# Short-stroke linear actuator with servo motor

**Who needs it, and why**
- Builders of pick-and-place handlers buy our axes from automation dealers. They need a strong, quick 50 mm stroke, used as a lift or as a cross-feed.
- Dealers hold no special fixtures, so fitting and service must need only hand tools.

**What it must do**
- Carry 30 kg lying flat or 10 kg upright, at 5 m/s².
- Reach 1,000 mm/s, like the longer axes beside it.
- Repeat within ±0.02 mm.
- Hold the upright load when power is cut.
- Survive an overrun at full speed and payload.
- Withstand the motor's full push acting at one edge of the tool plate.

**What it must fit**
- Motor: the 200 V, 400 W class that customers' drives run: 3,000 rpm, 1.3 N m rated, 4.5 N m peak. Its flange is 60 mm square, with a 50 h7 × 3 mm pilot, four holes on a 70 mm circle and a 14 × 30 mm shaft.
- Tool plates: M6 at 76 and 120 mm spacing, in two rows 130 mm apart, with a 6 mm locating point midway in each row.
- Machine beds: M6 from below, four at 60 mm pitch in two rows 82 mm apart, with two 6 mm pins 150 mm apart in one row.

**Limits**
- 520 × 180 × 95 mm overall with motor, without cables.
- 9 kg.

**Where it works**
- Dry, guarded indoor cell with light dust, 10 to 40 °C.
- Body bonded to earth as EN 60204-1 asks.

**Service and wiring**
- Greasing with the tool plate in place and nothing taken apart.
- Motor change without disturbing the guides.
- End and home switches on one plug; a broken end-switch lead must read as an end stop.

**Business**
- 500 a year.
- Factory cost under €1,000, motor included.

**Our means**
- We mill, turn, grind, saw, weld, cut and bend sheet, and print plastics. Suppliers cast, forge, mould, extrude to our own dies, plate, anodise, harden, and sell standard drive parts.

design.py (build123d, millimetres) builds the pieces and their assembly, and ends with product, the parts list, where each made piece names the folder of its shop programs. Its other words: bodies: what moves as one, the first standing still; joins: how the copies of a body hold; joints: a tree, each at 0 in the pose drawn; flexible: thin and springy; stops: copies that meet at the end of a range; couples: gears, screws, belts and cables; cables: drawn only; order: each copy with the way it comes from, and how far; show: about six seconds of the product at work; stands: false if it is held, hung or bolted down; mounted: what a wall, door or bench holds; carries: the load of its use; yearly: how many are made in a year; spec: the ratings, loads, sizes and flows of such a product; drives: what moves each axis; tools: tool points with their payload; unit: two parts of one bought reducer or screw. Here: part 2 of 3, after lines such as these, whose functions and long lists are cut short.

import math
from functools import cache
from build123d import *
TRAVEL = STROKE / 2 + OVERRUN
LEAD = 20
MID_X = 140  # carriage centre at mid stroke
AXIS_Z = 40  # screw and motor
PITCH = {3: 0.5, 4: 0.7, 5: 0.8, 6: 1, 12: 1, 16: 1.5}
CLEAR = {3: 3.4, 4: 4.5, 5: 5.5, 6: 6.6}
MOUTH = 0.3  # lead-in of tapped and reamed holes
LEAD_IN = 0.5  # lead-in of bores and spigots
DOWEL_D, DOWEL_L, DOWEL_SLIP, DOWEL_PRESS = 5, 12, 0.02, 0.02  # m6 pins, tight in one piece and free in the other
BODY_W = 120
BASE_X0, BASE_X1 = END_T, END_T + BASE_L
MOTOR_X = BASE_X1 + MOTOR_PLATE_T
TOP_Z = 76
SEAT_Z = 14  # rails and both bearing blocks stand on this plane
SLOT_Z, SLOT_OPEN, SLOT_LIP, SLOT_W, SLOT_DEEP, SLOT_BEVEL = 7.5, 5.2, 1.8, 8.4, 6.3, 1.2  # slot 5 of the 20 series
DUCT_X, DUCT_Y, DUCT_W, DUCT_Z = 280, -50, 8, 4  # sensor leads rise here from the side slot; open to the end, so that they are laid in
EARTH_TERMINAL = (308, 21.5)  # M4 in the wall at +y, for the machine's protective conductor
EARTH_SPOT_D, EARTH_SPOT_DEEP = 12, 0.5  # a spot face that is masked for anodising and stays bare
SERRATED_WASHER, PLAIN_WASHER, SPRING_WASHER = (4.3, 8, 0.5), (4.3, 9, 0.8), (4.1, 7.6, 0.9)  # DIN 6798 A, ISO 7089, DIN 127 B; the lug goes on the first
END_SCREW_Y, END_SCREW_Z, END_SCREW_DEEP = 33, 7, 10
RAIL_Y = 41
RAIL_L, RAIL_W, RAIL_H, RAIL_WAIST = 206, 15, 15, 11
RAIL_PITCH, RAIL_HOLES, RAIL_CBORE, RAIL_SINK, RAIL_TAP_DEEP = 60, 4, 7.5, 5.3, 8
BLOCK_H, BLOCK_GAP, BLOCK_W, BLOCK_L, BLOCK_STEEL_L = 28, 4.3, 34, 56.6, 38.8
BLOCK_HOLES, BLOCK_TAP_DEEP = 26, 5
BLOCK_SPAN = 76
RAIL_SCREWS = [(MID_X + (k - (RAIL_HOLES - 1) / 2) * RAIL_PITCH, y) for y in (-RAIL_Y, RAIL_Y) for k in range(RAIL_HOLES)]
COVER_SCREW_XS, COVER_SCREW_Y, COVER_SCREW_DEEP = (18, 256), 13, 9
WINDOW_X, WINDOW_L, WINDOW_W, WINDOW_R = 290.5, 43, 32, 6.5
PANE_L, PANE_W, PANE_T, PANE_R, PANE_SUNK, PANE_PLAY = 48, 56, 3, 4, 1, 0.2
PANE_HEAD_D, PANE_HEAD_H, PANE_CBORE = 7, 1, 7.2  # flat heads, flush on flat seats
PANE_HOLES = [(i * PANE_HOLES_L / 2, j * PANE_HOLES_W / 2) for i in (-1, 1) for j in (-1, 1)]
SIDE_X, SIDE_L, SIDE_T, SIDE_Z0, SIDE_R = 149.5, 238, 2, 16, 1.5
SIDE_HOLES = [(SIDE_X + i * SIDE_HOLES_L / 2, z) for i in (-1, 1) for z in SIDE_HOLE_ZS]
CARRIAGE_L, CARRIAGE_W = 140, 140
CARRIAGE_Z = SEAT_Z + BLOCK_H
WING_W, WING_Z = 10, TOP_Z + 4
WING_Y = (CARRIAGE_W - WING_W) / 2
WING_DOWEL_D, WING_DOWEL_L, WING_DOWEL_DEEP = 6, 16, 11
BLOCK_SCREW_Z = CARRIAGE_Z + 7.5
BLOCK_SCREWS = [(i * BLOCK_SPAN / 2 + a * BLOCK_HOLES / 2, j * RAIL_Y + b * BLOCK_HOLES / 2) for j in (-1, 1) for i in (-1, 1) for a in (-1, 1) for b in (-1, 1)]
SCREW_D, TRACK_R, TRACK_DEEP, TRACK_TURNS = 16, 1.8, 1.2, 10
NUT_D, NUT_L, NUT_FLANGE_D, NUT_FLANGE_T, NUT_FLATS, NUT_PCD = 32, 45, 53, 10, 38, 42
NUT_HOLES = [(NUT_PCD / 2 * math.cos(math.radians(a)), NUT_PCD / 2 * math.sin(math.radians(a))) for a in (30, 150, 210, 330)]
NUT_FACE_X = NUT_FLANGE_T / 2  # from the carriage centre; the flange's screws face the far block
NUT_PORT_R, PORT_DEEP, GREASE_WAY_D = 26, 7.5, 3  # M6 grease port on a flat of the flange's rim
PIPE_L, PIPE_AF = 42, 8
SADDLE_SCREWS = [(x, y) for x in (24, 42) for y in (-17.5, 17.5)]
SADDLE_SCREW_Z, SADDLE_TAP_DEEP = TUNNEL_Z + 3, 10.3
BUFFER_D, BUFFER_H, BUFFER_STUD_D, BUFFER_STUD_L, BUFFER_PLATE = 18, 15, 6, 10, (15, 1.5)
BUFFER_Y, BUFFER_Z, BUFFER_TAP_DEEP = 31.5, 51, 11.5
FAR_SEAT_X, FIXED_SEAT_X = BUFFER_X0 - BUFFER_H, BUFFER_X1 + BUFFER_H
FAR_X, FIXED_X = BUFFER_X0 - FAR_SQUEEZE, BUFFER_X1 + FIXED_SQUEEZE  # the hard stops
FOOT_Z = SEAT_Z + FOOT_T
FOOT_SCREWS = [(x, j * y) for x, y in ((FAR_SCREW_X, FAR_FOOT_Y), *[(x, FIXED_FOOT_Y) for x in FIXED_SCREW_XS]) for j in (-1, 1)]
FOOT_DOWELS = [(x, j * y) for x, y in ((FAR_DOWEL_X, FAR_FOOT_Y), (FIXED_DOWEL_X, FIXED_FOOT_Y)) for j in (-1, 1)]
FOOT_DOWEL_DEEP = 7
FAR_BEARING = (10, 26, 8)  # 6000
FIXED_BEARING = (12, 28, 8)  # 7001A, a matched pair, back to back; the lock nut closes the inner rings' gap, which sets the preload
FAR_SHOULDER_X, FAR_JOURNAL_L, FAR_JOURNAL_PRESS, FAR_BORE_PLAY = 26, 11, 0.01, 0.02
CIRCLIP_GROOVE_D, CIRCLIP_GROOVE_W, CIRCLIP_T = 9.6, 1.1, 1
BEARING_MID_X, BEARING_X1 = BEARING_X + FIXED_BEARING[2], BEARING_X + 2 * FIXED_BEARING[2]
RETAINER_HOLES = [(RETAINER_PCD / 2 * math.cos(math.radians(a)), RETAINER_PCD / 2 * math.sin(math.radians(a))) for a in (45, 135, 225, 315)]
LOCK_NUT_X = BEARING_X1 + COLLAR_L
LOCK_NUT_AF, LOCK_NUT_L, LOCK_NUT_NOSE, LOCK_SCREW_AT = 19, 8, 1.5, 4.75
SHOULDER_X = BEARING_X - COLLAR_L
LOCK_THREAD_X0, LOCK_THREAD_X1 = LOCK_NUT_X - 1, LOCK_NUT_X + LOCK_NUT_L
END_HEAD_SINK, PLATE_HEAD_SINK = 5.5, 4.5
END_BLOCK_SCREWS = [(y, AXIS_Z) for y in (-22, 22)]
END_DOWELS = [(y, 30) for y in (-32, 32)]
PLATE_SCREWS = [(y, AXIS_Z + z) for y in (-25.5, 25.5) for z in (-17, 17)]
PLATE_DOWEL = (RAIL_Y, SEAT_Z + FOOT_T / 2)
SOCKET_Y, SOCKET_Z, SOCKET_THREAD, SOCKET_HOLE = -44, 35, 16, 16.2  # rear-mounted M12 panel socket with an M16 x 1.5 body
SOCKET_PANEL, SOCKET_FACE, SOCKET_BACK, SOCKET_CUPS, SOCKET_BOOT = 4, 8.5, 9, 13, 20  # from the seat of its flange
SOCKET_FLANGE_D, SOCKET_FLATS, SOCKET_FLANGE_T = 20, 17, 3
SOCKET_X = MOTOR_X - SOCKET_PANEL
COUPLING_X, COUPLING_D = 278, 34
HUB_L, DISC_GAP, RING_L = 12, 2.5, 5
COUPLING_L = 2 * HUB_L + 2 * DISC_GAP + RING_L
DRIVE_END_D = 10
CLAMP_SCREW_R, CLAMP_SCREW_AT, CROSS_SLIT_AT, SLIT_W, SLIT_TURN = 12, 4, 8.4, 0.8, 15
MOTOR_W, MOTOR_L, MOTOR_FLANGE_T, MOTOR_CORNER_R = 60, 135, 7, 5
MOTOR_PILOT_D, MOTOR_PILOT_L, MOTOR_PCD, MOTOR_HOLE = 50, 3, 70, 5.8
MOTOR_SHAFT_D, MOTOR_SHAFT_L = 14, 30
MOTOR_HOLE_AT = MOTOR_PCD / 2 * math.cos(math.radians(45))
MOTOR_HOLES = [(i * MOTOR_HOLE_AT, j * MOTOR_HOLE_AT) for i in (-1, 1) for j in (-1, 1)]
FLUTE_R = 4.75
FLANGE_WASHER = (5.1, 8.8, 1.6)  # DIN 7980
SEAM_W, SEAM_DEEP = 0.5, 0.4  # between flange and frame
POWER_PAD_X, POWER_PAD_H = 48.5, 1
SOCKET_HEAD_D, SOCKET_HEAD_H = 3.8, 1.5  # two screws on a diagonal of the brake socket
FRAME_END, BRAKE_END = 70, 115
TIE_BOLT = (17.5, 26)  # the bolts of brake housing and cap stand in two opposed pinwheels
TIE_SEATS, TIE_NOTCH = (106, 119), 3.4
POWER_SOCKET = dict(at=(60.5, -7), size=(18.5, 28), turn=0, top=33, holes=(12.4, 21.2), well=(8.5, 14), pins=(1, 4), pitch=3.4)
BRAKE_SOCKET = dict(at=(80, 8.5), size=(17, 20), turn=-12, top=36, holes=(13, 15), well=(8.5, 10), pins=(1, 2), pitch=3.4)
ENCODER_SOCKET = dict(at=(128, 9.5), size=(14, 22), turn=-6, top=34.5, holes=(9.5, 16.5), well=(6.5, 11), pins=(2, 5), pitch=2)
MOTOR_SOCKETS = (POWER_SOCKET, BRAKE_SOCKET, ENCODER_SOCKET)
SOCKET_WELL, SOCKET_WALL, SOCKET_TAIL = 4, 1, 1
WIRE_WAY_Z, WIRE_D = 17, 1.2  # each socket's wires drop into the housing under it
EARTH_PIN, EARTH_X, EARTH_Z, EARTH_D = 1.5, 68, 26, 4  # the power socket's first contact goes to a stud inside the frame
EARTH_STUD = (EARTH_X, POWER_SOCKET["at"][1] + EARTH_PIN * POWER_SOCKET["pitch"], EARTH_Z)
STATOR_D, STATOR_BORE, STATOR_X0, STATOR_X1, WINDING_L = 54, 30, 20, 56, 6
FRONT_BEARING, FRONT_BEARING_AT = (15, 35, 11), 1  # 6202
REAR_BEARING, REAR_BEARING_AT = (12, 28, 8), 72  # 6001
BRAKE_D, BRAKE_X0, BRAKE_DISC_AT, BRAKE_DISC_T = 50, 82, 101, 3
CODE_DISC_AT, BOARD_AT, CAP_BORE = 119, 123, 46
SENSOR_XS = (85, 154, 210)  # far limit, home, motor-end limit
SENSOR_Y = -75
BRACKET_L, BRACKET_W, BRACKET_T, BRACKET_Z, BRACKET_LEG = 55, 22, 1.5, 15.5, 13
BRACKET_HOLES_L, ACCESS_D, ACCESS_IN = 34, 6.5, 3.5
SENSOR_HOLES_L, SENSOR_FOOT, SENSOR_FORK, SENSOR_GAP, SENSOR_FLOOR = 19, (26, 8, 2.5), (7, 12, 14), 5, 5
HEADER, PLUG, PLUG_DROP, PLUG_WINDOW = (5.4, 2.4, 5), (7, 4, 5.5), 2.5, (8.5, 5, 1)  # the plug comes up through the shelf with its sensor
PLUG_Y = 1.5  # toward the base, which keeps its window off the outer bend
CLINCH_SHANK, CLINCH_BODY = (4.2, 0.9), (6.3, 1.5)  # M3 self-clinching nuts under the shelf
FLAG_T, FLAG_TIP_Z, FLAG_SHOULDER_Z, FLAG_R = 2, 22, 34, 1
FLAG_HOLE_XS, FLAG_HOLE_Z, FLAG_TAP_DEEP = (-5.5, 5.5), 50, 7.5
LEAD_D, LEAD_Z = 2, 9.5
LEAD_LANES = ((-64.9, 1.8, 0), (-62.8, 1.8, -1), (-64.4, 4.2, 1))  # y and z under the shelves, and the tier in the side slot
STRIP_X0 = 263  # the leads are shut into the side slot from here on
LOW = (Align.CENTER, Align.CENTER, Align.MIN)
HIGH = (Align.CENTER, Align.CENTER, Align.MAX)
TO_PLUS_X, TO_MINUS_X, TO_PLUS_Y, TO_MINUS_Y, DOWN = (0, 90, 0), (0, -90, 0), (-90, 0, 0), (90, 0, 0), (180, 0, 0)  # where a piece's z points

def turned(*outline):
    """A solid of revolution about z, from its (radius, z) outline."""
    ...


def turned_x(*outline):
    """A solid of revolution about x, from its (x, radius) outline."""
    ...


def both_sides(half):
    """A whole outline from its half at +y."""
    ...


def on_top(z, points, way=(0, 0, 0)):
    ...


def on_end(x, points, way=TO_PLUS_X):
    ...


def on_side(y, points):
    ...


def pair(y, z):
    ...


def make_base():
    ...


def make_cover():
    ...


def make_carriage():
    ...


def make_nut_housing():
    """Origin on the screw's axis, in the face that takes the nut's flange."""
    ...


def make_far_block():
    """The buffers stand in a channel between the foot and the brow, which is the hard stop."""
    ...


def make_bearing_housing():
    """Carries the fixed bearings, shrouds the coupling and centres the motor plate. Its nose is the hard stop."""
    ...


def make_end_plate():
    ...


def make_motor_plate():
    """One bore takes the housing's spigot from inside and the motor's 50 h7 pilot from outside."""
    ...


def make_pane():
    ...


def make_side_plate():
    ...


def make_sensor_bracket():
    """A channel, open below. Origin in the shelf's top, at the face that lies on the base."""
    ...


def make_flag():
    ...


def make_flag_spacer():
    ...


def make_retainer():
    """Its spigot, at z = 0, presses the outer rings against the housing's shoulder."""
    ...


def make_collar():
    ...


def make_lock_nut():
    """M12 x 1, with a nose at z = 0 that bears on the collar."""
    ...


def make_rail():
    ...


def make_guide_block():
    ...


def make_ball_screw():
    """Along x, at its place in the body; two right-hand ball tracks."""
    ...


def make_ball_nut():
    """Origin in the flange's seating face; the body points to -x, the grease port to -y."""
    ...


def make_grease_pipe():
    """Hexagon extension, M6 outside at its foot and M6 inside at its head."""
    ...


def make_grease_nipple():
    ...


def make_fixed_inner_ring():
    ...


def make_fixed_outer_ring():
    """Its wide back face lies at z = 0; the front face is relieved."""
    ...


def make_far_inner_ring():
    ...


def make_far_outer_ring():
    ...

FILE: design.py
def make_circlip():
    inner, lug, width, gap = CIRCLIP_GROOVE_D / 2, 3.3, 1.8, 2.4
    with BuildPart() as ring:
        with BuildSketch():
            with Locations((0, 0.2 * width)):
                Circle(inner + 0.8 * width)
            Rectangle(gap + 6, inner + lug, align=(Align.CENTER, Align.MAX))
            Circle(inner + lug, mode=Mode.INTERSECT)
            Circle(inner, mode=Mode.SUBTRACT)
            Rectangle(gap, 2 * (inner + lug), align=(Align.CENTER, Align.MAX), mode=Mode.SUBTRACT)
            with Locations((-2.7, -6), (2.7, -6)):
                Circle(0.75, mode=Mode.SUBTRACT)
        extrude(amount=CIRCLIP_T)
    return ring.part


def make_buffer():
    with BuildPart() as buffer:
        Cylinder(BUFFER_D / 2, BUFFER_H, align=LOW)
        fillet(buffer.edges().group_by(Axis.Z)[-1], 1)
        Cylinder(BUFFER_PLATE[0] / 2, BUFFER_PLATE[1], align=LOW, mode=Mode.SUBTRACT)
    return buffer.part


def make_buffer_stud():
    plate, t = BUFFER_PLATE
    return turned(*shank(BUFFER_STUD_D, BUFFER_STUD_L), (BUFFER_STUD_D / 2, 0), (plate / 2, 0), (plate / 2, t), (0, t))


# ---------------------------------------------------------------- bought: coupling (along z; the slit points to -x)

def clamp_hub(bore):
    with BuildPart() as hub:
        Cylinder(COUPLING_D / 2, HUB_L, align=LOW)
        Hole(bore / 2)
        chamfer(hub.edges().filter_by(GeomType.CIRCLE), MOUTH)
        Box(COUPLING_D, SLIT_W, CROSS_SLIT_AT, align=(Align.MAX, Align.CENTER, Align.MIN), mode=Mode.SUBTRACT)
        with Locations((0, -0.25 * COUPLING_D, CROSS_SLIT_AT)):
            Box(COUPLING_D, COUPLING_D, SLIT_W, align=(Align.MAX, Align.MIN, Align.CENTER), mode=Mode.SUBTRACT)
        with Locations(Location((-CLAMP_SCREW_R, 5, CLAMP_SCREW_AT), TO_PLUS_Y)):
            Cylinder(3, COUPLING_D, align=LOW, mode=Mode.SUBTRACT)
            Cylinder(CLEAR[3] / 2, 5, align=HIGH, mode=Mode.SUBTRACT)
            Cylinder(3 / 2, COUPLING_D, align=HIGH, mode=Mode.SUBTRACT)
    return hub.part


def make_screw_hub():
    return clamp_hub(DRIVE_END_D)


def make_motor_hub():
    return clamp_hub(MOTOR_SHAFT_D)


def make_disc_pack():
    """Stainless leaves, bolted through washers to the hub on one diagonal and to the ring on the other."""
    leaves = 0.7
    with BuildPart() as pack:
        with BuildSketch(Plane.XY.offset(DISC_GAP / 2)):
            Circle(COUPLING_D / 2 - 0.5)
            Circle(MOTOR_SHAFT_D / 2 + 1, mode=Mode.SUBTRACT)
        extrude(amount=leaves / 2, both=True)
        for turn, way in ((45, 1), (135, -1)):
            with BuildSketch(Plane.XY.offset(DISC_GAP / 2)):
                with PolarLocations(13, 2, turn):
                    Circle(3)
            extrude(amount=way * DISC_GAP / 2)
    return pack.part


def make_coupling_ring():
    with BuildPart() as ring:
        Cylinder(COUPLING_D / 2, RING_L, align=LOW)
        Hole(MOTOR_SHAFT_D / 2 + 1)
        chamfer(ring.edges().filter_by(GeomType.CIRCLE), MOUTH)
    return ring.part


def make_clamp_screw():
    return cap_screw(3, 12)


# ---------------------------------------------------------------- bought: servo motor (along x from the flange face)

def corner_notches(y, z, radius):
    """Four notches, each round a screw at (y, z) and open to its corner."""
    with BuildSketch() as notches:
        with PolarLocations(0, 4):
            with Locations((y - radius, z - radius)):
                RectangleRounded(MOTOR_W / 3, MOTOR_W / 3, radius, align=Align.MIN)
    return notches.sketch


def motor_section():
    """The square frame, with a flute down each corner for the key that reaches the flange screws."""
    with BuildSketch() as section:
        Rectangle(MOTOR_W, MOTOR_W)
        add(corner_notches(MOTOR_HOLE_AT, MOTOR_HOLE_AT, FLUTE_R), mode=Mode.SUBTRACT)
    return section.sketch


def pinwheel(hand):
    y, z = TIE_BOLT
    return [(hand * y, z), (-hand * z, y), (-hand * y, -z), (hand * z, -y)]


def socket_plane(socket, z=None):
    return Plane(origin=(*socket["at"], socket["top"] if z is None else z)).rotated((0, 0, socket["turn"]))


def socket_body(socket, bottom):
    """The flange on the motor's top, and the stem that goes through the wall down to bottom."""
    with BuildPart() as body:
        with BuildSketch(socket_plane(socket)):
            RectangleRounded(*socket["size"], 1.5)
        extrude(amount=MOTOR_W / 2 - socket["top"])
        with BuildSketch(socket_plane(socket)):
            RectangleRounded(*[size + 2 * SOCKET_WALL for size in socket["well"]], 1 + SOCKET_WALL)
        extrude(amount=bottom - socket["top"])
    return body.part


def tail_z(socket):
    """Where the contacts end inside the motor."""
    return socket["top"] - SOCKET_WELL - SOCKET_WALL - SOCKET_TAIL


def make_motor_frame():
    seat, bore = FRONT_BEARING_AT + FRONT_BEARING[2], STATOR_D / 2
    with BuildPart() as frame:
        with BuildSketch(Plane.YZ):
            RectangleRounded(MOTOR_W, MOTOR_W, MOTOR_CORNER_R)
            with Locations(*MOTOR_HOLES):
                Circle(MOTOR_HOLE / 2, mode=Mode.SUBTRACT)
        extrude(amount=MOTOR_FLANGE_T)
        extrude(Plane.YZ.offset(MOTOR_FLANGE_T) * motor_section(), amount=FRAME_END - MOTOR_FLANGE_T, dir=(1, 0, 0))
        with BuildSketch(Plane.YZ.offset(MOTOR_FLANGE_T)):
            Rectangle(MOTOR_W, MOTOR_W)
            Rectangle(MOTOR_W - 2 * SEAM_DEEP, MOTOR_W - 2 * SEAM_DEEP, mode=Mode.SUBTRACT)
        extrude(amount=SEAM_W, mode=Mode.SUBTRACT)
        pad_y0, pad_y1 = FLUTE_R - MOTOR_HOLE_AT, POWER_SOCKET["at"][1] + POWER_SOCKET["size"][1] / 2
        with Locations((POWER_PAD_X, pad_y0, MOTOR_W / 2)):
            Box(POWER_SOCKET["at"][0] - POWER_PAD_X, pad_y1 - pad_y0, POWER_PAD_H, align=Align.MIN)
        pilot = MOTOR_PILOT_D / 2 - 0.01
        add(turned_x((0, 0), (0, pilot), (LEAD_IN - MOTOR_PILOT_L, pilot), (-MOTOR_PILOT_L, pilot - LEAD_IN), (-MOTOR_PILOT_L, 0)))
        add(socket_body(POWER_SOCKET, WIRE_WAY_Z), mode=Mode.SUBTRACT)
        add(turned_x((-MOTOR_PILOT_L, 0), (-MOTOR_PILOT_L, 8), (FRONT_BEARING_AT - 1, 8), (FRONT_BEARING_AT - 1, 15), (FRONT_BEARING_AT, 15), (FRONT_BEARING_AT, FRONT_BEARING[1] / 2),
                     (seat, FRONT_BEARING[1] / 2), (seat, bore), (FRAME_END, bore), (FRAME_END, 0)), mode=Mode.SUBTRACT)
        with Locations(EARTH_STUD):
            Box(EARTH_D, EARTH_D, 2, align=LOW)
    return frame.part


def make_motor_brake_housing():
    seat, rear = REAR_BEARING[1] / 2, BRAKE_END - 4
    with BuildPart() as housing:
        extrude(Plane.YZ.offset(FRAME_END) * motor_section(), amount=BRAKE_END - FRAME_END, dir=(1, 0, 0))
        add(socket_body(BRAKE_SOCKET, WIRE_WAY_Z), mode=Mode.SUBTRACT)
        extrude(Plane.YZ.offset(TIE_SEATS[0]) * corner_notches(*TIE_BOLT, TIE_NOTCH), amount=BRAKE_END - TIE_SEATS[0], dir=(1, 0, 0), mode=Mode.SUBTRACT)
        add(turned_x((FRAME_END, 0), (FRAME_END, seat), (REAR_BEARING_AT + REAR_BEARING[2], seat), (REAR_BEARING_AT + REAR_BEARING[2], 12), (BRAKE_X0, 12),
                     (BRAKE_X0, BRAKE_D / 2), (rear, BRAKE_D / 2), (rear, 5), (BRAKE_END, 5), (BRAKE_END, 0)), mode=Mode.SUBTRACT)
    return housing.part


def make_motor_cap():
    with BuildPart() as cap:
        extrude(Plane.YZ.offset(BRAKE_END) * motor_section(), amount=MOTOR_L - 2 - BRAKE_END, dir=(1, 0, 0))
        with Locations((BRAKE_END, 0, 0)):  # the crown over the encoder, the rib and the bed of the socket
            Box(MOTOR_L - BRAKE_END, 2 * (MOTOR_HOLE_AT - FLUTE_R) - 1, MOTOR_W - 10, align=(Align.MIN, Align.CENTER, Align.CENTER))
        with Locations((BRAKE_END, -9.5, 0)):
            Box(MOTOR_L + 1 - BRAKE_END, 7, MOTOR_W / 2 + 1, align=(Align.MIN, Align.CENTER, Align.MIN))
        with BuildSketch(Plane.XY.offset(MOTOR_W / 2 - 8)):
            with Locations((BRAKE_END + 0.5, 7.5)):
                RectangleRounded(MOTOR_L + 1 - BRAKE_END, 24, 2, align=(Align.MIN, Align.CENTER))
        extrude(amount=10.5)
        add(socket_body(ENCODER_SOCKET, WIRE_WAY_Z), mode=Mode.SUBTRACT)
        extrude(Plane.YZ.offset(TIE_SEATS[1]) * corner_notches(*TIE_BOLT[::-1], TIE_NOTCH), amount=MOTOR_L, dir=(1, 0, 0), mode=Mode.SUBTRACT)
        add(turned_x((BRAKE_END, 0), (BRAKE_END, CAP_BORE / 2), (MOTOR_L - 4, CAP_BORE / 2), (MOTOR_L - 4, 0)), mode=Mode.SUBTRACT)
    return cap.part


def make_motor_sockets():
    """Insulators of the power, brake and encoder sockets, each with a keyed well for its plug."""
    with BuildPart() as sockets:
        for socket in MOTOR_SOCKETS:
            add(socket_body(socket, tail_z(socket) + SOCKET_TAIL))
            with BuildSketch(socket_plane(socket)):
                RectangleRounded(*socket["well"], 1)
                with Locations((socket["well"][0] / 2, 0)):  # key
                    Rectangle(1.4, 2, mode=Mode.SUBTRACT)
            extrude(amount=-SOCKET_WELL, mode=Mode.SUBTRACT)
            with Locations(socket_plane(socket)):
                with GridLocations(*socket["holes"], 2, 2):
                    Hole(1.5, 2.5)
        add(make_motor_contacts(), mode=Mode.SUBTRACT)
    return sockets.part


def make_motor_screws():
    """Heads of the tie bolts, the earth stud and the brake socket's screws, and the threaded inserts that hold the three plugs."""
    with BuildPart() as screws:
        for hand, seat in zip((1, -1), TIE_SEATS):
            with BuildSketch(Plane.YZ.offset(seat)):
                with Locations(*pinwheel(hand)):
                    Circle(2.6)
                    RegularPolygon(1, 6, major_radius=False, mode=Mode.SUBTRACT)
            extrude(amount=2.6)
        with Locations(EARTH_STUD):
            Cylinder(EARTH_D / 2, 1.4, align=HIGH)
        for socket in MOTOR_SOCKETS:
            with BuildSketch(socket_plane(socket)):
                with GridLocations(*socket["holes"], 2, 2):
                    Circle(1.5)
                    Circle(0.8, mode=Mode.SUBTRACT)
            extrude(amount=-2.5)
        with BuildSketch(socket_plane(BRAKE_SOCKET)):
            with Locations(*[Vector(BRAKE_SOCKET["holes"]) * half for half in (-0.5, 0.5)]):
                Circle(SOCKET_HEAD_D / 2)
                RegularPolygon(0.65, 6, major_radius=False, mode=Mode.SUBTRACT)
        extrude(amount=SOCKET_HEAD_H)
    return screws.part


def make_motor_contacts():
    with BuildPart() as contacts:
        for socket in MOTOR_SOCKETS:
            with BuildSketch(socket_plane(socket, tail_z(socket))):
                with GridLocations(socket["pitch"], socket["pitch"], *socket["pins"]):
                    Circle(socket["pitch"] / 5)
            extrude(amount=socket["top"] - 0.5 - tail_z(socket))
    return contacts.part


def make_motor_stator():
    bore, rim = STATOR_BORE / 2, STATOR_D / 2
    return turned_x((STATOR_X0, bore), (STATOR_X1, bore), (STATOR_X1, bore + 2), (STATOR_X1 + WINDING_L, bore + 3), (STATOR_X1 + WINDING_L, rim - 3), (STATOR_X1, rim - 2), (STATOR_X1, rim),
                    (STATOR_X0, rim), (STATOR_X0, rim - 2), (STATOR_X0 - WINDING_L, rim - 3), (STATOR_X0 - WINDING_L, bore + 3), (STATOR_X0, bore + 2))


def make_motor_rotor():
    """Shaft with the magnet core, the brake's friction disc and the encoder's code disc."""
    shaft, front, rear, core = MOTOR_SHAFT_D / 2, FRONT_BEARING[0] / 2, REAR_BEARING[0] / 2, STATOR_BORE / 2 - 0.5
    seat, disc = FRONT_BEARING_AT + FRONT_BEARING[2], BRAKE_DISC_AT + BRAKE_DISC_T
    return turned_x((-MOTOR_SHAFT_L, 0), (-MOTOR_SHAFT_L, shaft - LEAD_IN), (LEAD_IN - MOTOR_SHAFT_L, shaft), (-MOTOR_PILOT_L, shaft), (-MOTOR_PILOT_L, front), (seat, front), (seat, 9),
                    (STATOR_X0, 9), (STATOR_X0, core), (STATOR_X1, core), (STATOR_X1, 7.5), (REAR_BEARING_AT, 7.5), (REAR_BEARING_AT, rear), (BRAKE_DISC_AT, rear),
                    (BRAKE_DISC_AT, 21), (disc, 21), (disc, 4), (CODE_DISC_AT, 4), (CODE_DISC_AT, 16), (CODE_DISC_AT + 1, 16), (CODE_DISC_AT + 1, 0))


def make_motor_bearings():
    with BuildPart() as bearings:
        for (bore, outside, width), x in ((FRONT_BEARING, FRONT_BEARING_AT), (REAR_BEARING, REAR_BEARING_AT)):
            with BuildSketch(Plane.YZ.offset(x)):
                Circle(outside / 2)
                Circle(bore / 2 + 0.02, mode=Mode.SUBTRACT)
            extrude(amount=width)
    return bearings.part


def make_motor_brake():
    """Magnet body with its coil, armature and back plate, drawn released."""
    rim, near, far = BRAKE_D / 2, BRAKE_DISC_AT - 0.15, BRAKE_DISC_AT + BRAKE_DISC_T + 0.15
    return turned_x((BRAKE_X0, 8), (near, 8), (near, 22), (far, 22), (far, 8), (far + 3, 8), (far + 3, rim), (BRAKE_X0, rim))


def make_motor_encoder_board():
    with BuildPart() as board:
        add(turned_x((BOARD_AT, 0), (BOARD_AT, CAP_BORE / 2), (BOARD_AT + 1.6, CAP_BORE / 2), (BOARD_AT + 1.6, 0)))
        with Locations((BOARD_AT, 0, 13)):  # read head
            Box(2.5, 8, 6, align=(Align.MAX, Align.CENTER, Align.CENTER))
        with Locations((BOARD_AT + 1.6, 0, 0)):  # processor
            Box(1.4, 12, 12, align=(Align.MIN, Align.CENTER, Align.CENTER))
    return board.part


# ---------------------------------------------------------------- bought: sensors and their socket

def sensor_header():
    """Three poles under the sensor's foot; one bevelled corner keys the plug."""
    with BuildPart() as header:
        with Locations((0, PLUG_Y, 0)):
            Box(*HEADER, align=HIGH)
        chamfer(header.edges().filter_by(Axis.Z)[0], 0.8)
    return header.part


def make_sensor():
    with BuildPart() as sensor:
        with BuildSketch():
            RectangleRounded(*SENSOR_FOOT[:2], 2)
            with GridLocations(SENSOR_HOLES_L, 1, 2, 1):
                Circle(3.2 / 2, mode=Mode.SUBTRACT)
        extrude(amount=SENSOR_FOOT[2])
        Box(*SENSOR_FORK, align=LOW)
        with Locations((0, 0, SENSOR_FLOOR)):
            Box(SENSOR_FORK[0], SENSOR_GAP, SENSOR_FORK[2], align=LOW, mode=Mode.SUBTRACT)
        chamfer(sensor.edges().filter_by(Axis.X).group_by(Axis.Z)[-1], 0.6)
        add(sensor_header())
    return sensor.part


def make_sensor_plug():
    """In the sensor's coordinates; the lead leaves toward +x."""
    with BuildPart() as plug:
        with Locations((0, PLUG_Y, -PLUG_DROP)):
            Box(*PLUG, align=HIGH)
        add(sensor_header(), mode=Mode.SUBTRACT)
    return plug.part


def make_clinch_nut():
    (shank_d, shank_l), (body_d, body_l) = CLINCH_SHANK, CLINCH_BODY
    return turned((3 / 2, -shank_l), (shank_d / 2, -shank_l), (shank_d / 2, 0), (body_d / 2, 0), (body_d / 2, body_l), (3 / 2, body_l))


def make_slot_nut():
    with BuildPart() as nut:
        with BuildSketch(Plane.YZ.offset(-4)):
            Polygon(*both_sides([(2.7, -3.7), (4, -2.4), (4, 0), (2.4, 0), (2.4, 0.8)]), align=None)
        extrude(amount=11.5)
        with Locations((5.9, 0, -3.5)):  # sprung ball
            Sphere(1)
        Hole(3 / 2)
    return nut.part


def make_slot_strip():
    """Soft strip that snaps behind the lips of the slot; z points out of the base."""
    neck = SLOT_OPEN / 2
    with BuildPart() as strip:
        with BuildSketch(Plane.YZ):
            Polygon(*both_sides([(neck - 0.8, -0.8), (neck - 0.8, -SLOT_LIP - 0.8), (neck - 0.3, -SLOT_LIP - 0.8), (neck + 0.35, -SLOT_LIP), (neck, -SLOT_LIP), (neck, 0)]), align=None)
        extrude(amount=BASE_X1 - STRIP_X0 - 1)
    return strip.part


SOCKET_PINS = [(r * math.cos(math.radians(first + 360 * k / n)), r * math.sin(math.radians(first + 360 * k / n))) for r, n, first in ((1.2, 3, 90), (3.15, 9, 110)) for k in range(n)]


def make_socket_shell():
    """Origin in the seat of its flange; the plug comes from +z."""
    rim = SOCKET_THREAD / 2
    with BuildPart() as shell:
        with BuildSketch():
            Circle(SOCKET_FLANGE_D / 2)
            Rectangle(SOCKET_FLANGE_D, SOCKET_FLATS, mode=Mode.INTERSECT)
            Circle(rim, mode=Mode.SUBTRACT)
        extrude(amount=-SOCKET_FLANGE_T)
        add(turned((6, -SOCKET_BACK), (rim, -SOCKET_BACK), (rim, SOCKET_FACE - LEAD_IN), (rim - LEAD_IN, SOCKET_FACE), (6, SOCKET_FACE), (6, -4), (6.6, -4), (6.6, -6), (6, -6)))
    return shell.part


def make_socket_insert():
    floor, top = SOCKET_FACE - 9, SOCKET_FACE - 0.5
    with BuildPart() as insert:
        add(turned((0, -SOCKET_BACK), (6, -SOCKET_BACK), (6, -6), (6.6, -6), (6.6, -4), (6, -4), (6, floor), (4.2, floor), (4.2, top), (0, top)))
        with Locations((0, 4.2, top)):  # A coding
            Box(0.9, 0.7, top - floor, align=HIGH, mode=Mode.SUBTRACT)
        with Locations(*SOCKET_PINS):
            Hole(0.5)
        add(make_socket_contacts(), mode=Mode.SUBTRACT)
    return insert.part


def make_socket_contacts():
    top = SOCKET_FACE - 0.8
    with BuildPart() as contacts:
        with Locations(*SOCKET_PINS):  # each is moulded in by its collar
            add(turned((0, -SOCKET_CUPS), (0.5, -SOCKET_CUPS), (0.5, -6), (0.75, -6), (0.75, -4), (0.5, -4), (0.5, top), (0, top)))
    return contacts.part


def make_socket_boot():
    rim = SOCKET_THREAD / 2
    return turned((6, -SOCKET_BACK), (rim, -SOCKET_BACK), (rim, -SOCKET_CUPS), (5, -SOCKET_BOOT), (3.3, -SOCKET_BOOT), (3.3, 3 - SOCKET_BOOT), (6, -SOCKET_CUPS))


def make_socket_nut():
    with BuildPart() as nut:
        with BuildSketch():
            RegularPolygon(19 / 2, 6, major_radius=False)
            Circle(SOCKET_THREAD / 2, mode=Mode.SUBTRACT)
        extrude(amount=3)
    return nut.part


# ---------------------------------------------------------------- bought: screws and pins

def with_socket(solid, top, key, depth):
    with BuildPart() as screw:
        add(solid)
        with BuildSketch(Plane.XY.offset(top)):
            RegularPolygon(key / 2, 6, major_radius=False)
        extrude(amount=-depth, mode=Mode.SUBTRACT)
    return screw.part


def shank(d, length):
    return [(0, -length), (0.38 * d, -length), (d / 2, 0.12 * d - length)]


def cap_screw(d, length):
    head, key = {3: (5.5, 2.5), 4: (7, 3), 5: (8.5, 4), 6: (10, 5)}[d]
    return with_socket(turned(*shank(d, length), (d / 2, 0), (head / 2, 0), (head / 2, 0.9 * d), (0.45 * head, d), (0, d)), d, key, 0.55 * d)


def button_screw(d, length):
    head, high, key = 1.9 * d, 0.55 * d, {3: 2, 4: 2.5, 5: 3}[d]
    with BuildPart() as blank:
        with BuildSketch(Plane.XZ):
            with BuildLine():
                Polyline((0.2 * head, high), (0, high), *shank(d, length), (d / 2, 0), (head / 2, 0), (head / 2, 0.15 * high))
                RadiusArc((head / 2, 0.15 * high), (0.2 * head, high), -0.6 * head)
            make_face()
        revolve(axis=Axis.Z)
    return with_socket(blank.part, high, key, 0.6 * high)


def dowel(d, length):
    return turned((0, 0), (d / 2 - LEAD_IN, 0), (d / 2, LEAD_IN), (d / 2, length - LEAD_IN), (d / 2 - LEAD_IN, length), (0, length))


def washer(bore, outside, t):
    return turned((bore / 2, 0), (outside / 2, 0), (outside / 2, t), (bore / 2, t))


def split_washer(bore, outside, t):
    """Drawn pressed flat; free, it stands twice as high."""
    with BuildPart() as ring:
        add(washer(bore, outside, t))
        Box(outside, 0.3, t, align=(Align.MIN, Align.CENTER, Align.MIN), mode=Mode.SUBTRACT)
    return ring.part


def make_rail_screw():
    return cap_screw(4, 16)


def make_block_screw():
    return cap_screw(4, 12)


def make_nut_screw():
    return cap_screw(4, 16)


def make_saddle_screw():
    return cap_screw(5, 12)


def make_foot_screw():
    return cap_screw(6, 20)


def make_retainer_screw():
    return cap_screw(4, 25)


def make_end_screw():
    return cap_screw(5, 12)


def make_plate_screw():
    return cap_screw(4, 12)


def make_flange_screw():
    return cap_screw(5, 18)


def make_flange_washer():
    return split_washer(*FLANGE_WASHER)


def make_cover_screw():
    return button_screw(5, 12)


def make_side_screw():
    return button_screw(4, 8)


def make_flag_screw():
    return button_screw(4, 12)


def make_earth_screw():
    return button_screw(4, 10)


def make_earth_washer():
    return washer(*PLAIN_WASHER)


def make_earth_spring_washer():
    return split_washer(*SPRING_WASHER)


def make_earth_serrated_washer():
    """Its teeth bite into the spot face and the lug; drawn pressed flat."""
    bore, outside, t = SERRATED_WASHER
    with BuildPart() as ring:
        add(washer(bore, outside, t))
        with PolarLocations(outside / 2, 11):
            Box(2, 0.3, t, align=LOW, mode=Mode.SUBTRACT)
    return ring.part


def make_small_screw():
    return button_screw(3, 6)


def make_pane_screw():
    rim, top = PANE_HEAD_D / 2, PANE_HEAD_H
    return with_socket(turned(*shank(3, 6), (3 / 2, 0), (rim, 0), (rim, 0.8 * top), (rim - 0.2 * top, top), (0, top)), top, 1.5, 1.5)


def make_set_screw():
    return with_socket(turned((0.7, 0.7), (1.2, 0.7), (1.5, 1), (1.5, 3.7), (1.2, 4), (0, 4), (0, 1.5), (0.7, 1.5)), 4, 1.5, 1.2)


def make_set_screw_tip():
    return turned((0, 0), (0.6, 0), (0.7, 0.1), (0.7, 1.5), (0, 1.5))


def make_dowel():
    return dowel(DOWEL_D, DOWEL_L)


def make_wing_dowel():
    return dowel(WING_DOWEL_D, WING_DOWEL_L)


# ---------------------------------------------------------------- assembly

def on_axis(x, turn=0, way=TO_PLUS_X):
    """On the screw's axis, turned about it."""
    return Location((x, 0, AXIS_Z), (turn, 0, 0)) * Location((0, 0, 0), way)


def shifted(points, dx=0, dz=0):
    return [(a + dx, b + dz) for a, b in points]


if __name__ == "__main__":
    rail, block, side_plate, bracket, sensor = make_rail(), make_guide_block(), make_side_plate(), make_sensor_bracket(), make_sensor()
    collar, inner, outer, disc_pack, clamp_screw = make_collar(), make_fixed_inner_ring(), make_fixed_outer_ring(), make_disc_pack(), make_clamp_screw()
    buffer, buffer_stud, pin, slot_nut = make_buffer(), make_buffer_stud(), make_dowel(), make_slot_nut()
    rail_screw, block_screw, nut_screw, saddle_screw = make_rail_screw(), make_block_screw(), make_nut_screw(), make_saddle_screw()
    foot_screw, retainer_screw, end_screw, plate_screw = make_foot_screw(), make_retainer_screw(), make_end_screw(), make_plate_screw()
    flange_screw, cover_screw, side_screw, small_screw, pane_screw = make_flange_screw(), make_cover_screw(), make_side_screw(), make_small_screw(), make_pane_screw()
    plug, clinch_nut, flag_screw, flange_washer = make_sensor_plug(), make_clinch_nut(), make_flag_screw(), make_flange_washer()

    carriage_at, motor_at = Location((MID_X, 0, 0)), Location((MOTOR_X, 0, AXIS_Z))
    nut_at = Location((MID_X + NUT_FACE_X, 0, AXIS_Z), (0, 0, 180))
    pipe_at = Location((MID_X, NUT_PORT_R, AXIS_Z), TO_PLUS_Y)
    socket_at = Location((SOCKET_X, SOCKET_Y, SOCKET_Z), TO_PLUS_X)
    back_to_back = [on_axis(BEARING_MID_X, 0, way) for way in (TO_MINUS_X, TO_PLUS_X)]
    lock_nut_at = on_axis(LOCK_NUT_X, -90)
    set_screw_at = lock_nut_at * Location((0, FIXED_BEARING[0] / 2, LOCK_SCREW_AT), TO_PLUS_Y)
    earth_at = on_side(BODY_W / 2 - EARTH_SPOT_DEEP + SERRATED_WASHER[2], [EARTH_TERMINAL])[0]
    hubs_at = [on_axis(COUPLING_X, -SLIT_TURN), on_axis(COUPLING_X + COUPLING_L, 90 - SLIT_TURN, TO_MINUS_X)]
    buffers_at = on_end(FAR_SEAT_X, pair(BUFFER_Y, BUFFER_Z)) + on_end(FIXED_SEAT_X, pair(BUFFER_Y, BUFFER_Z), TO_MINUS_X)
    bracket_holes = [(x + i * BRACKET_HOLES_L / 2, SLOT_Z) for x in SENSOR_XS for i in (-1, 1)]
    sensor_holes = [(x + i * SENSOR_HOLES_L / 2, SENSOR_Y) for x in SENSOR_XS for i in (-1, 1)]

    assembly = Compound(children=[
        Location((0, 0, 0)) * make_base(),  # Base-1
        Location((0, 0, 0)) * make_cover(),  # Cover-1
        Location((0, 0, 0)) * make_end_plate(),  # End plate-1
        Location((BASE_X1, 0, 0)) * make_motor_plate(),  # Motor plate-1
        Location((0, 0, 0)) * make_far_block(),  # Far block-1
        Location((0, 0, 0)) * make_bearing_housing(),  # Bearing housing-1
        Location((WINDOW_X, 0, TOP_Z - PANE_SUNK)) * make_pane(),  # Pane-1
        *[Location((SIDE_X, j * (BODY_W + SIDE_T) / 2, 0), TO_MINUS_Y) * side_plate for j in (-1, 1)],  # Side plate
        *[Location((MID_X, y, SEAT_Z)) * rail for y in (-RAIL_Y, RAIL_Y)],  # Rail
        *[Location((MID_X + i * BLOCK_SPAN / 2, y, SEAT_Z), (0, 0, 90 - 90 * i)) * block for y in (-RAIL_Y, RAIL_Y) for i in (-1, 1)],  # Guide block
        carriage_at * make_carriage(),  # Carriage-1
        Location((MID_X, -CARRIAGE_W / 2, FLAG_HOLE_Z), TO_MINUS_Y) * make_flag_spacer(),  # Flag spacer-1
        Location((MID_X, SENSOR_Y, 0), TO_MINUS_Y) * make_flag(),  # Flag-1
        Location((MID_X, -WING_Y, WING_Z - WING_DOWEL_DEEP)) * make_wing_dowel(),  # Wing dowel-1
        nut_at * make_nut_housing(),  # Nut housing-1
        nut_at * make_ball_nut(),  # Ball nut-1
        pipe_at * make_grease_pipe(),  # Grease pipe-1
        pipe_at * Location((0, 0, PIPE_L)) * make_grease_nipple(),  # Grease nipple-1
        Location((0, 0, AXIS_Z)) * make_ball_screw(),  # Ball screw-1
        *[on_axis(x) * collar for x in (SHOULDER_X, BEARING_X1)],  # Collar
        *[at * inner for at in back_to_back],  # Fixed inner ring
        *[at * outer for at in back_to_back],  # Fixed outer ring
        on_axis(BEARING_X1) * make_retainer(),  # Retainer-1
        lock_nut_at * make_lock_nut(),  # Lock nut-1
        set_screw_at * make_set_screw(),  # Set screw-1
        set_screw_at * make_set_screw_tip(),  # Set screw tip-1
        on_axis(FAR_SHOULDER_X - FAR_BEARING[2]) * make_far_inner_ring(),  # Far inner ring-1
        on_axis(FAR_SHOULDER_X - FAR_BEARING[2]) * make_far_outer_ring(),  # Far outer ring-1
        on_axis(FAR_SHOULDER_X - FAR_BEARING[2] - CIRCLIP_T) * make_circlip(),  # Circlip-1
        *[at * buffer for at in buffers_at],  # Buffer
        *[at * buffer_stud for at in buffers_at],  # Buffer stud
        hubs_at[0] * make_screw_hub(),  # Screw hub-1
        hubs_at[1] * make_motor_hub(),  # Motor hub-1
        *[at * Location((0, 0, HUB_L)) * disc_pack for at in hubs_at],  # Disc pack
        on_axis(COUPLING_X + HUB_L + DISC_GAP) * make_coupling_ring(),  # Coupling ring-1
        *[at * Location((-CLAMP_SCREW_R, 5, CLAMP_SCREW_AT), TO_PLUS_Y) * clamp_screw for at in hubs_at],  # Clamp screw
        motor_at * make_motor_frame(),  # Motor frame-1
        motor_at * make_motor_brake_housing(),  # Motor brake housing-1
        motor_at * make_motor_cap(),  # Motor cap-1
        motor_at * make_motor_sockets(),  # Motor sockets-1
        motor_at * make_motor_screws(),  # Motor screws-1
        motor_at * make_motor_contacts(),  # Motor contacts-1
        motor_at * make_motor_stator(),  # Motor stator-1
        motor_at * make_motor_rotor(),  # Motor rotor-1
        motor_at * make_motor_bearings(),  # Motor bearings-1
        motor_at * make_motor_brake(),  # Motor brake-1
        motor_at * make_motor_encoder_board(),  # Motor encoder board-1
        *[Location((x, -BODY_W / 2, BRACKET_Z)) * bracket for x in SENSOR_XS],  # Sensor bracket
        *[Location((x, SENSOR_Y, BRACKET_Z)) * sensor for x in SENSOR_XS],  # Sensor
        *[Location((x, SENSOR_Y, BRACKET_Z)) * plug for x in SENSOR_XS],  # Sensor plug
        *[at * clinch_nut for at in on_top(BRACKET_Z - BRACKET_T, sensor_holes, DOWN)],  # Clinch nut
        *[at * Location((0, 0, 0), (0, 0, 180)) * slot_nut for at in on_side(SLOT_LIP - BODY_W / 2, bracket_holes)],  # Slot nut
        Location((STRIP_X0, -BODY_W / 2, SLOT_Z), TO_MINUS_Y) * make_slot_strip(),  # Slot strip-1
        socket_at * make_socket_shell(),  # Socket shell-1
        socket_at * make_socket_insert(),  # Socket insert-1
        socket_at * make_socket_contacts(),  # Socket contacts-1
        socket_at * make_socket_boot(),  # Socket boot-1
        socket_at * Location((0, 0, SOCKET_PANEL)) * make_socket_nut(),  # Socket nut-1

        *[at * pin for at in on_top(SEAT_Z - FOOT_DOWEL_DEEP, FOOT_DOWELS)],  # Dowel
        *[at * pin for at in on_end(BASE_X0 - DOWEL_L / 2, END_DOWELS) + on_end(BASE_X1 - DOWEL_L / 2, [PLATE_DOWEL])],  # Dowel
        *[at * rail_screw for at in on_top(SEAT_Z + RAIL_H - RAIL_SINK, RAIL_SCREWS)],  # Rail screw
        *[carriage_at * at * block_screw for at in on_top(BLOCK_SCREW_Z, BLOCK_SCREWS)],  # Block screw
        *[carriage_at * at * saddle_screw for at in on_top(SADDLE_SCREW_Z, SADDLE_SCREWS)],  # Saddle screw
        *[nut_at * at * nut_screw for at in on_end(NUT_FLANGE_T, NUT_HOLES)],  # Nut screw
        *[at * foot_screw for at in on_top(FOOT_Z, FOOT_SCREWS)],  # Foot screw
        *[at * retainer_screw for at in on_end(FIXED_X, shifted(RETAINER_HOLES, dz=AXIS_Z), TO_MINUS_X)],  # Retainer screw
        *[at * end_screw for at in on_end(END_HEAD_SINK, pair(END_SCREW_Y, END_SCREW_Z) + END_BLOCK_SCREWS, TO_MINUS_X)],  # End screw
        *[at * end_screw for at in on_end(MOTOR_X - END_HEAD_SINK, pair(END_SCREW_Y, END_SCREW_Z))],  # End screw
        *[at * plate_screw for at in on_end(MOTOR_X - PLATE_HEAD_SINK, PLATE_SCREWS)],  # Plate screw
        *[motor_at * at * flange_washer for at in on_end(MOTOR_FLANGE_T, MOTOR_HOLES)],  # Flange washer
        *[motor_at * at * flange_screw for at in on_end(MOTOR_FLANGE_T + FLANGE_WASHER[2], MOTOR_HOLES)],  # Flange screw
        *[at * cover_screw for at in on_top(TOP_Z, [(x, y) for x in COVER_SCREW_XS for y in (-COVER_SCREW_Y, COVER_SCREW_Y)])],  # Cover screw
        *[at * pane_screw for at in on_top(TOP_Z - PANE_SUNK + PANE_T - PANE_HEAD_H, shifted(PANE_HOLES, WINDOW_X))],  # Pane screw
        *[at * side_screw for j in (-1, 1) for at in on_side(j * (BODY_W / 2 + SIDE_T), SIDE_HOLES)],  # Side screw
        earth_at * Location((0, 0, -SERRATED_WASHER[2])) * make_earth_serrated_washer(),  # Earth serrated washer-1
        earth_at * make_earth_washer(),  # Earth washer-1
        earth_at * Location((0, 0, PLAIN_WASHER[2])) * make_earth_spring_washer(),  # Earth spring washer-1
        earth_at * Location((0, 0, PLAIN_WASHER[2] + SPRING_WASHER[2])) * make_earth_screw(),  # Earth screw-1
        *[carriage_at * at * flag_screw for at in on_side(SENSOR_Y - FLAG_T / 2, [(x, FLAG_HOLE_Z) for x in FLAG_HOLE_XS])],  # Flag screw
        *[at * small_screw for at in on_side(-BODY_W / 2 - BRACKET_T, bracket_holes)],  # Small screw
        *[at * small_screw for at in on_top(BRACKET_Z + SENSOR_FOOT[2], sensor_holes)],  # Small screw
    ])


# ---------------------------------------------------------------- product

def copies(name, last, first=1):
    return [f"{name}-{k}" for k in range(first, last + 1)]


def thread(male, d, start, end, pitch=None):
    return {"male": male, "d": d, "pitch": pitch or PITCH[d], "from": list(start), "to": list(end)}


def made(folder, material, finish):
    return {"folder": folder, "material": material, "finish": finish}


def unit(name, material, finish, grams, *threads):
    return {"bought": name, "material": material, "finish": finish, "grams": grams, **({"threads": list(threads)} if threads else {})}


def put(names, way=None, travel=None, **more):
    return {"put": [names] if isinstance(names, str) else names, **({"from": list(way), "travel": travel} if way else {}), **more}


def sensor_lead(k):
    """From the plug, along under the shelves, into the side slot, and up the duct to the socket."""
    x, side, entry, (lane_y, lane_z, tier) = SENSOR_XS[k], -BODY_W / 2, STRIP_X0 - 8 - 4 * k, LEAD_LANES[k]
    slot_z, rise, pin_z, along = SLOT_Z + 2.1 * tier, DUCT_X + 16 - 2.1 * tier, SOCKET_Z + 2.1 * tier, [1, 0, 0]
    points = [([x + PLUG[0] / 2, SENSOR_Y + PLUG_Y, LEAD_Z], along), ([x + 25, lane_y, lane_z], along)]
    if k < 2:
        points += [([entry - 16, lane_y, lane_z], along)]
    points += [([entry - 3, side + 0.9, SLOT_Z], [1, 1, 0]), ([entry + 8, side + 4.2, slot_z], along), ([DUCT_X - 5, side + 4.2, slot_z], along),
               ([DUCT_X + 5, side + 7.8, slot_z], along), ([rise, side + 8.2, SEAT_Z + 4], [0, 0.1, 1]), ([rise, side + 10.4, FOOT_Z + 1], [0, 0.35, 1]),
               ([SOCKET_X - SOCKET_BOOT, SOCKET_Y, pin_z], along), ([SOCKET_X - SOCKET_CUPS, SOCKET_Y, pin_z], along)]
    return {"d": LEAD_D, "finish": "black rubber", "through": [["frame", p, way] for p, way in points]}


def sensor_group(k):
    return {"group": f"sensor {k}", "steps": [
        put(f"Sensor bracket-{k}"),
        put(copies("Clinch nut", 2 * k, 2 * k - 1), MINUS_Z, 15),
        put([f"Sensor-{k}", f"Sensor plug-{k}"], UP, 12),
        put(copies("Small screw", 2 * k + 6, 2 * k + 5), UP, 15)]}


def motor_wire(colour, socket, pin, *route):
    """From the tail of a contact along a route of (x, z, direction) inside the motor; pin counts from the socket's middle."""
    y = socket["at"][1] + pin * socket["pitch"]
    points = [(socket["at"][0], tail_z(socket), MINUS_Z), *route]
    return {"d": WIRE_D, "finish": f"{colour} plastic", "through": [["frame", [MOTOR_X + x, y, AXIS_Z + z], list(way)] for x, z, way in points]}


UP, MINUS_Z, PLUS_X, MINUS_X, PLUS_Y, MINUS_Y = (0, 0, 1), (0, 0, -1), (1, 0, 0), (-1, 0, 0), (0, 1, 0), (0, -1, 0)
EXTRUDED, PLATE, ANODISED = "aluminium 6063-T6", "aluminium 6061-T6", "anodised aluminium"
GUIDE = f"profile rail 15 with two standard carriages 34 x 28 x {BLOCK_L}, side greasing, {RAIL_L} long, 10.9 kN"
BALL_SCREW = "ball screw and nut 16 x 20, C7, preloaded, ends ground, with spanner flats, 7.1 kN"
ANGULAR = "angular contact ball bearing 7001A, 12 x 28 x 8, 30 degrees, sealed, matched pair DB (back to back), light preload 100 N, P5"
COUPLING = "double disc coupling 34 x 34, clamp hubs 10 and 14, 5 N m"
MOTOR = "AC servo motor 200 V 400 W 3000 rpm 1.3 N m, 60 mm flange, with 24 V holding brake and 22 bit absolute encoder"
BUFFER = f"polyurethane stop buffer {BUFFER_D} x {BUFFER_H}, 90 Shore A, on an M{BUFFER_STUD_D} x {BUFFER_STUD_L} stud"
SET_SCREW = "set screw with brass tip M3 x 4, socket 1.5"
SENSOR = "slotted photo sensor, 5 mm slot, holes 19 apart, 24 V 15 mA, NPN, with keyed plug-in lead"
SOCKET = "sensor socket M12, A-coded, 12 poles, rear mount M16 x 1.5, 30 V 1.5 A, potted onto the three sensor leads"
FLANGE_SCREW = "socket cap screw M5 x 18 with captive spring washer, socket 4"
EARTH_SCREW = "button head screw M4 x 10 with captive spring and plain washers, socket 2.5"
MOTOR_TORQUE, MOTOR_PEAK, MOTOR_RPM, EFFICIENCY = 1.3, 4.5, 3000, 0.9
THRUST = 2000 * math.pi * EFFICIENCY / LEAD  # newtons for each N m
PAYLOAD = 30  # kg lying; 10 upright

MOTOR_PARTS = [f"Motor {part}-1" for part in ("frame", "brake housing", "cap", "sockets", "screws", "contacts", "stator", "rotor", "bearings", "brake", "encoder board")]
SOCKET_PARTS = [f"Socket {part}-1" for part in ("shell", "insert", "contacts", "boot")]
COUPLING_PARTS = ["Screw hub-1", "Motor hub-1", "Coupling ring-1", *copies("Disc pack", 2), *copies("Clamp screw", 2)]

product = {
    "name": "Single-axis ball screw robot, 120 mm body, 50 mm stroke",
    "yearly": 500,
    "pieces": {
        "Base": made("base", EXTRUDED, ANODISED),
        "Cover": made("cover", EXTRUDED, ANODISED),
        "Carriage": made("carriage", EXTRUDED, ANODISED),
        "End plate": made("end_plate", PLATE, ANODISED),
        "Motor plate": made("motor_plate", PLATE, ANODISED),
        "Far block": made("far_block", PLATE, ANODISED),
        "Bearing housing": made("bearing_housing", PLATE, ANODISED),
        "Nut housing": made("nut_housing", PLATE, ANODISED),
        "Pane": made("pane", "PC", "clear"),
        "Side plate": made("side_plate", "aluminium 5052-H32", ANODISED),
        "Sensor bracket": made("sensor_bracket", "steel DC01", "blackened steel"),
        "Flag": made("flag", "structural steel S355", "nickel"),
        "Flag spacer": made("flag_spacer", "aluminium 5052-H32", ANODISED),
        "Retainer": made("retainer", "steel C45", "blackened steel"),
        "Collar": made("collar", "steel C45", "blackened steel"),
        "Lock nut": made("lock_nut", "steel C45", "blackened steel"),
        "Rail": unit(GUIDE, "bearing steel", "ground steel", 299),
        "Guide block": unit(GUIDE, "bearing steel", "ground steel", 180, *[
            thread(False, 4, (i * BLOCK_HOLES / 2, j * BLOCK_HOLES / 2, BLOCK_H), (i * BLOCK_HOLES / 2, j * BLOCK_HOLES / 2, BLOCK_H - BLOCK_TAP_DEEP)) for i in (-1, 1) for j in (-1, 1)]),
        "Ball screw": unit(BALL_SCREW, "bearing steel", "bright steel", 365,
                           thread(True, SCREW_D, (FAR_SHOULDER_X, 0, 0), (SHOULDER_X, 0, 0), LEAD), thread(True, 12, (LOCK_THREAD_X1, 0, 0), (LOCK_THREAD_X0, 0, 0))),
        "Ball nut": unit(BALL_SCREW, "bearing steel", "grey steel", 250, thread(False, SCREW_D, (NUT_FLANGE_T - 1, 0, 0), (NUT_FLANGE_T - NUT_L + 1, 0, 0), LEAD),
                         thread(False, 6, (NUT_FLANGE_T / 2, -NUT_PORT_R, 0), (NUT_FLANGE_T / 2, PORT_DEEP - NUT_PORT_R, 0))),
        "Grease pipe": unit(f"grease nipple extension M6, hexagon {PIPE_AF}, {PIPE_L} long", "zinc steel", "zinc steel", 15.5,
                            thread(True, 6, (0, 0, -5.5), (0, 0, 0)), thread(False, 6, (0, 0, PIPE_L), (0, 0, PIPE_L - PORT_DEEP))),
        "Grease nipple": unit("grease nipple M6, DIN 71412 A, straight", "zinc steel", "zinc steel", 3.1, thread(True, 6, (0, 0, -5.5), (0, 0, 0))),
        "Fixed inner ring": unit(ANGULAR, "bearing steel", "ground steel", 7),
        "Fixed outer ring": unit(ANGULAR, "bearing steel", "ground steel", 15),
        "Far inner ring": {"bought": "BEARING 6000"},
        "Far outer ring": {"bought": "BEARING 6000"},
        "Circlip": unit("shaft circlip DIN 471 10 x 1, groove 9.6 x 1.1", "spring steel", "blackened spring steel", 0.43),
        "Set screw": unit(SET_SCREW, "steel, 45H", "black steel", 0.12, thread(True, 3, (0, 0, 0.7), (0, 0, 4))),
        "Set screw tip": unit(SET_SCREW, "brass", "brass", 0.02),
        "Buffer": unit(BUFFER, "TPU", "black rubber", 4.2),
        "Buffer stud": unit(BUFFER, "zinc steel", "zinc steel", 4.3, thread(True, BUFFER_STUD_D, (0, 0, 0), (0, 0, -BUFFER_STUD_L))),
        "Screw hub": unit(COUPLING, "aluminium", "aluminium", 25, thread(False, 3, (-CLAMP_SCREW_R, 0, CLAMP_SCREW_AT), (-CLAMP_SCREW_R, -10, CLAMP_SCREW_AT))),
        "Motor hub": unit(COUPLING, "aluminium", "aluminium", 23, thread(False, 3, (-CLAMP_SCREW_R, 0, CLAMP_SCREW_AT), (-CLAMP_SCREW_R, -10, CLAMP_SCREW_AT))),
        "Disc pack": unit(COUPLING, "stainless steel", "blackened steel", 5),
        "Coupling ring": unit(COUPLING, "aluminium", "#3f8f62 paint", 9),
        "Clamp screw": unit(COUPLING, "steel", "black steel", 1, thread(True, 3, (0, 0, 0), (0, 0, -12))),
        "Motor frame": unit(MOTOR, "aluminium", "#26272b paint", 290),
        "Motor brake housing": unit(MOTOR, "aluminium", "#0b0b0e paint", 210),
        "Motor cap": unit(MOTOR, "PBT", "#1b1c21 plastic", 50),
        "Motor sockets": unit(MOTOR, "PBT", "#1b1c21 plastic", 6),
        "Motor screws": unit(MOTOR, "steel", "zinc steel", 4),
        "Motor contacts": unit(MOTOR, "brass", "gold", 0.6),
        "Motor stator": unit(MOTOR, "electrical steel and copper", "copper", 533),
        "Motor rotor": unit(MOTOR, "steel", "bright steel", 345),
        "Motor bearings": unit(MOTOR, "bearing steel", "ground steel", 66),
        "Motor brake": unit(MOTOR, "steel", "zinc steel", 290),
        "Motor encoder board": unit(MOTOR, "FR4", "green plastic", 12),
        "Sensor": unit(SENSOR, "PBT", "black plastic", 2.5),
        "Sensor plug": unit(SENSOR, "pa66", "black plastic", 0.2),
        "Clinch nut": {"bought": "CLINCH M3"},
        "Slot nut": unit("T-slot nut for profile, slot 5, M3, drop-in with ball, steel", "mild steel", "zinc steel", 2.6, thread(False, 3, (0, 0, 0.8), (0, 0, -3.7))),
        "Slot strip": {**unit("slot cover strip for profile, slot 5", "PP", "grey plastic", 0.5), "flexible": True},
        "Socket shell": unit(SOCKET, "brass, nickel plated", "nickel", 15,
                             thread(True, SOCKET_THREAD, (0, 0, SOCKET_FACE), (0, 0, 0)), thread(False, 12, (0, 0, SOCKET_FACE), (0, 0, SOCKET_FACE - 9))),
        "Socket insert": unit(SOCKET, "pa66", "black plastic", 1.6),
        "Socket contacts": unit(SOCKET, "brass, gold plated", "gold", 1.8),
        "Socket boot": unit(SOCKET, "TPU", "black rubber", 1),
        "Socket nut": unit("panel nut M16 x 1.5, 19 across flats, 3 thick", "brass, nickel plated", "nickel", 2.8, thread(False, SOCKET_THREAD, (0, 0, 0), (0, 0, 3))),
        "Dowel": {"bought": "ISO2338 5x12"},
        "Wing dowel": {"bought": "ISO2338 6x16"},
        "Rail screw": {"bought": "ISO4762 M4x16"},
        "Block screw": {"bought": "ISO4762 M4x12"},
        "Saddle screw": {"bought": "ISO4762 M5x12"},
        "Nut screw": {"bought": "ISO4762 M4x16"},
        "Foot screw": {"bought": "ISO4762 M6x20"},
        "Retainer screw": {"bought": "ISO4762 M4x25"},
        "End screw": {"bought": "ISO4762 M5x12"},
        "Plate screw": {"bought": "ISO4762 M4x12"},
        "Flange screw": unit(FLANGE_SCREW, "steel", "zinc steel", 4.7, thread(True, 5, (0, 0, 0), (0, 0, -18))),
        "Flange washer": unit(FLANGE_SCREW, "spring steel", "zinc steel", 0.5),
        "Cover screw": {"bought": "ISO7380 M5x12", "finish": "stainless steel"},
        "Pane screw": unit("wafer head screw M3 x 6, head 7 x 1, socket 1.5", "stainless steel", "stainless steel", 0.6, thread(True, 3, (0, 0, 0), (0, 0, -6))),
        "Side screw": {"bought": "ISO7380 M4x8", "finish": "stainless steel"},
        "Flag screw": {"bought": "ISO7380 M4x12", "finish": "stainless steel"},
        "Earth screw": unit(EARTH_SCREW, "steel", "zinc steel", 1.4, thread(True, 4, (0, 0, 0), (0, 0, -10))),
        "Earth spring washer": unit(EARTH_SCREW, "spring steel", "zinc steel", 0.2),
        "Earth washer": unit(EARTH_SCREW, "steel", "zinc steel", 0.3),
        "Earth serrated washer": unit("serrated lock washer M4, DIN 6798 A, 4.3 x 8 x 0.5", "spring steel", "zinc steel", 0.13),
        "Small screw": {"bought": "ISO7380 M3x6", "finish": "stainless steel"},
    },
    "bodies": {
        "frame": ["Base-1"],
        "carriage": ["Carriage-1", "Flag-1", "Flag spacer-1", "Wing dowel-1", "Nut housing-1", "Ball nut-1", "Grease pipe-1", "Grease nipple-1", *copies("Guide block", 4),
                     *copies("Block screw", 16), *copies("Saddle screw", 4), *copies("Nut screw", 4), *copies("Flag screw", 2)],
        "spindle": ["Ball screw-1", "Lock nut-1", "Set screw-1", "Set screw tip-1", "Far inner ring-1", "Circlip-1", "Motor rotor-1",
                    *copies("Collar", 2), *copies("Fixed inner ring", 2), *COUPLING_PARTS],
    },
    "joins": [
        *[[name, "Base-1", "press"] for name in copies("Dowel", 4)],
        *[[name, "Far block-1", "press"] for name in copies("Dowel", 6, 5)],
        ["Dowel-7", "Bearing housing-1", "press"],
        ["Wing dowel-1", "Carriage-1", "press"],
        ["Far inner ring-1", "Ball screw-1", "press"],  # the fixed pair slides on its h6 journal, and the lock nut clamps it
        *[[f"Clinch nut-{k}", f"Sensor bracket-{(k + 1) // 2}", "press"] for k in range(1, 7)],
        ["Screw hub-1", "Ball screw-1", "clamp"],
        ["Motor hub-1", "Motor rotor-1", "clamp"],
        ["Circlip-1", "Ball screw-1", "snap"],
        ["Slot strip-1", "Base-1", "snap"],
    ],
    "joints": [
        # The slide's range is from buffer to buffer. The drive brakes by its absolute encoder to stay within the 50 mm stroke;
        #   the limits stop it at homing and jogging speeds, up to 0.3 m/s, and the buffers from any speed.
        {"name": "slide", "type": "slide", "on": "frame", "moves": "carriage", "at": [MID_X, RAIL_Y, CARRIAGE_Z], "axis": [1, 0, 0], "range": [-TRAVEL, TRAVEL]},
        {"name": "screw", "type": "hinge", "on": "frame", "moves": "spindle", "at": [BEARING_MID_X, 0, AXIS_Z], "axis": [1, 0, 0]},
    ],
    "stops": [
        {"joint": "slide", "at": -TRAVEL, "between": ["Carriage-1", "Buffer-1"]},
        {"joint": "slide", "at": TRAVEL, "between": ["Carriage-1", "Buffer-3"]},
    ],
    "couples": [{"follows": "screw", "drive": "slide", "ratio": -360 / LEAD, "between": ["Ball screw-1", "Ball nut-1"], "unit": True}],
    "drives": [{"joint": "slide", "by": ["Motor stator-1", "Motor rotor-1"], "rated": round(MOTOR_TORQUE * THRUST), "peak": round(MOTOR_PEAK * THRUST),
                "speed": MOTOR_RPM / 60 * LEAD, "brake": True}],
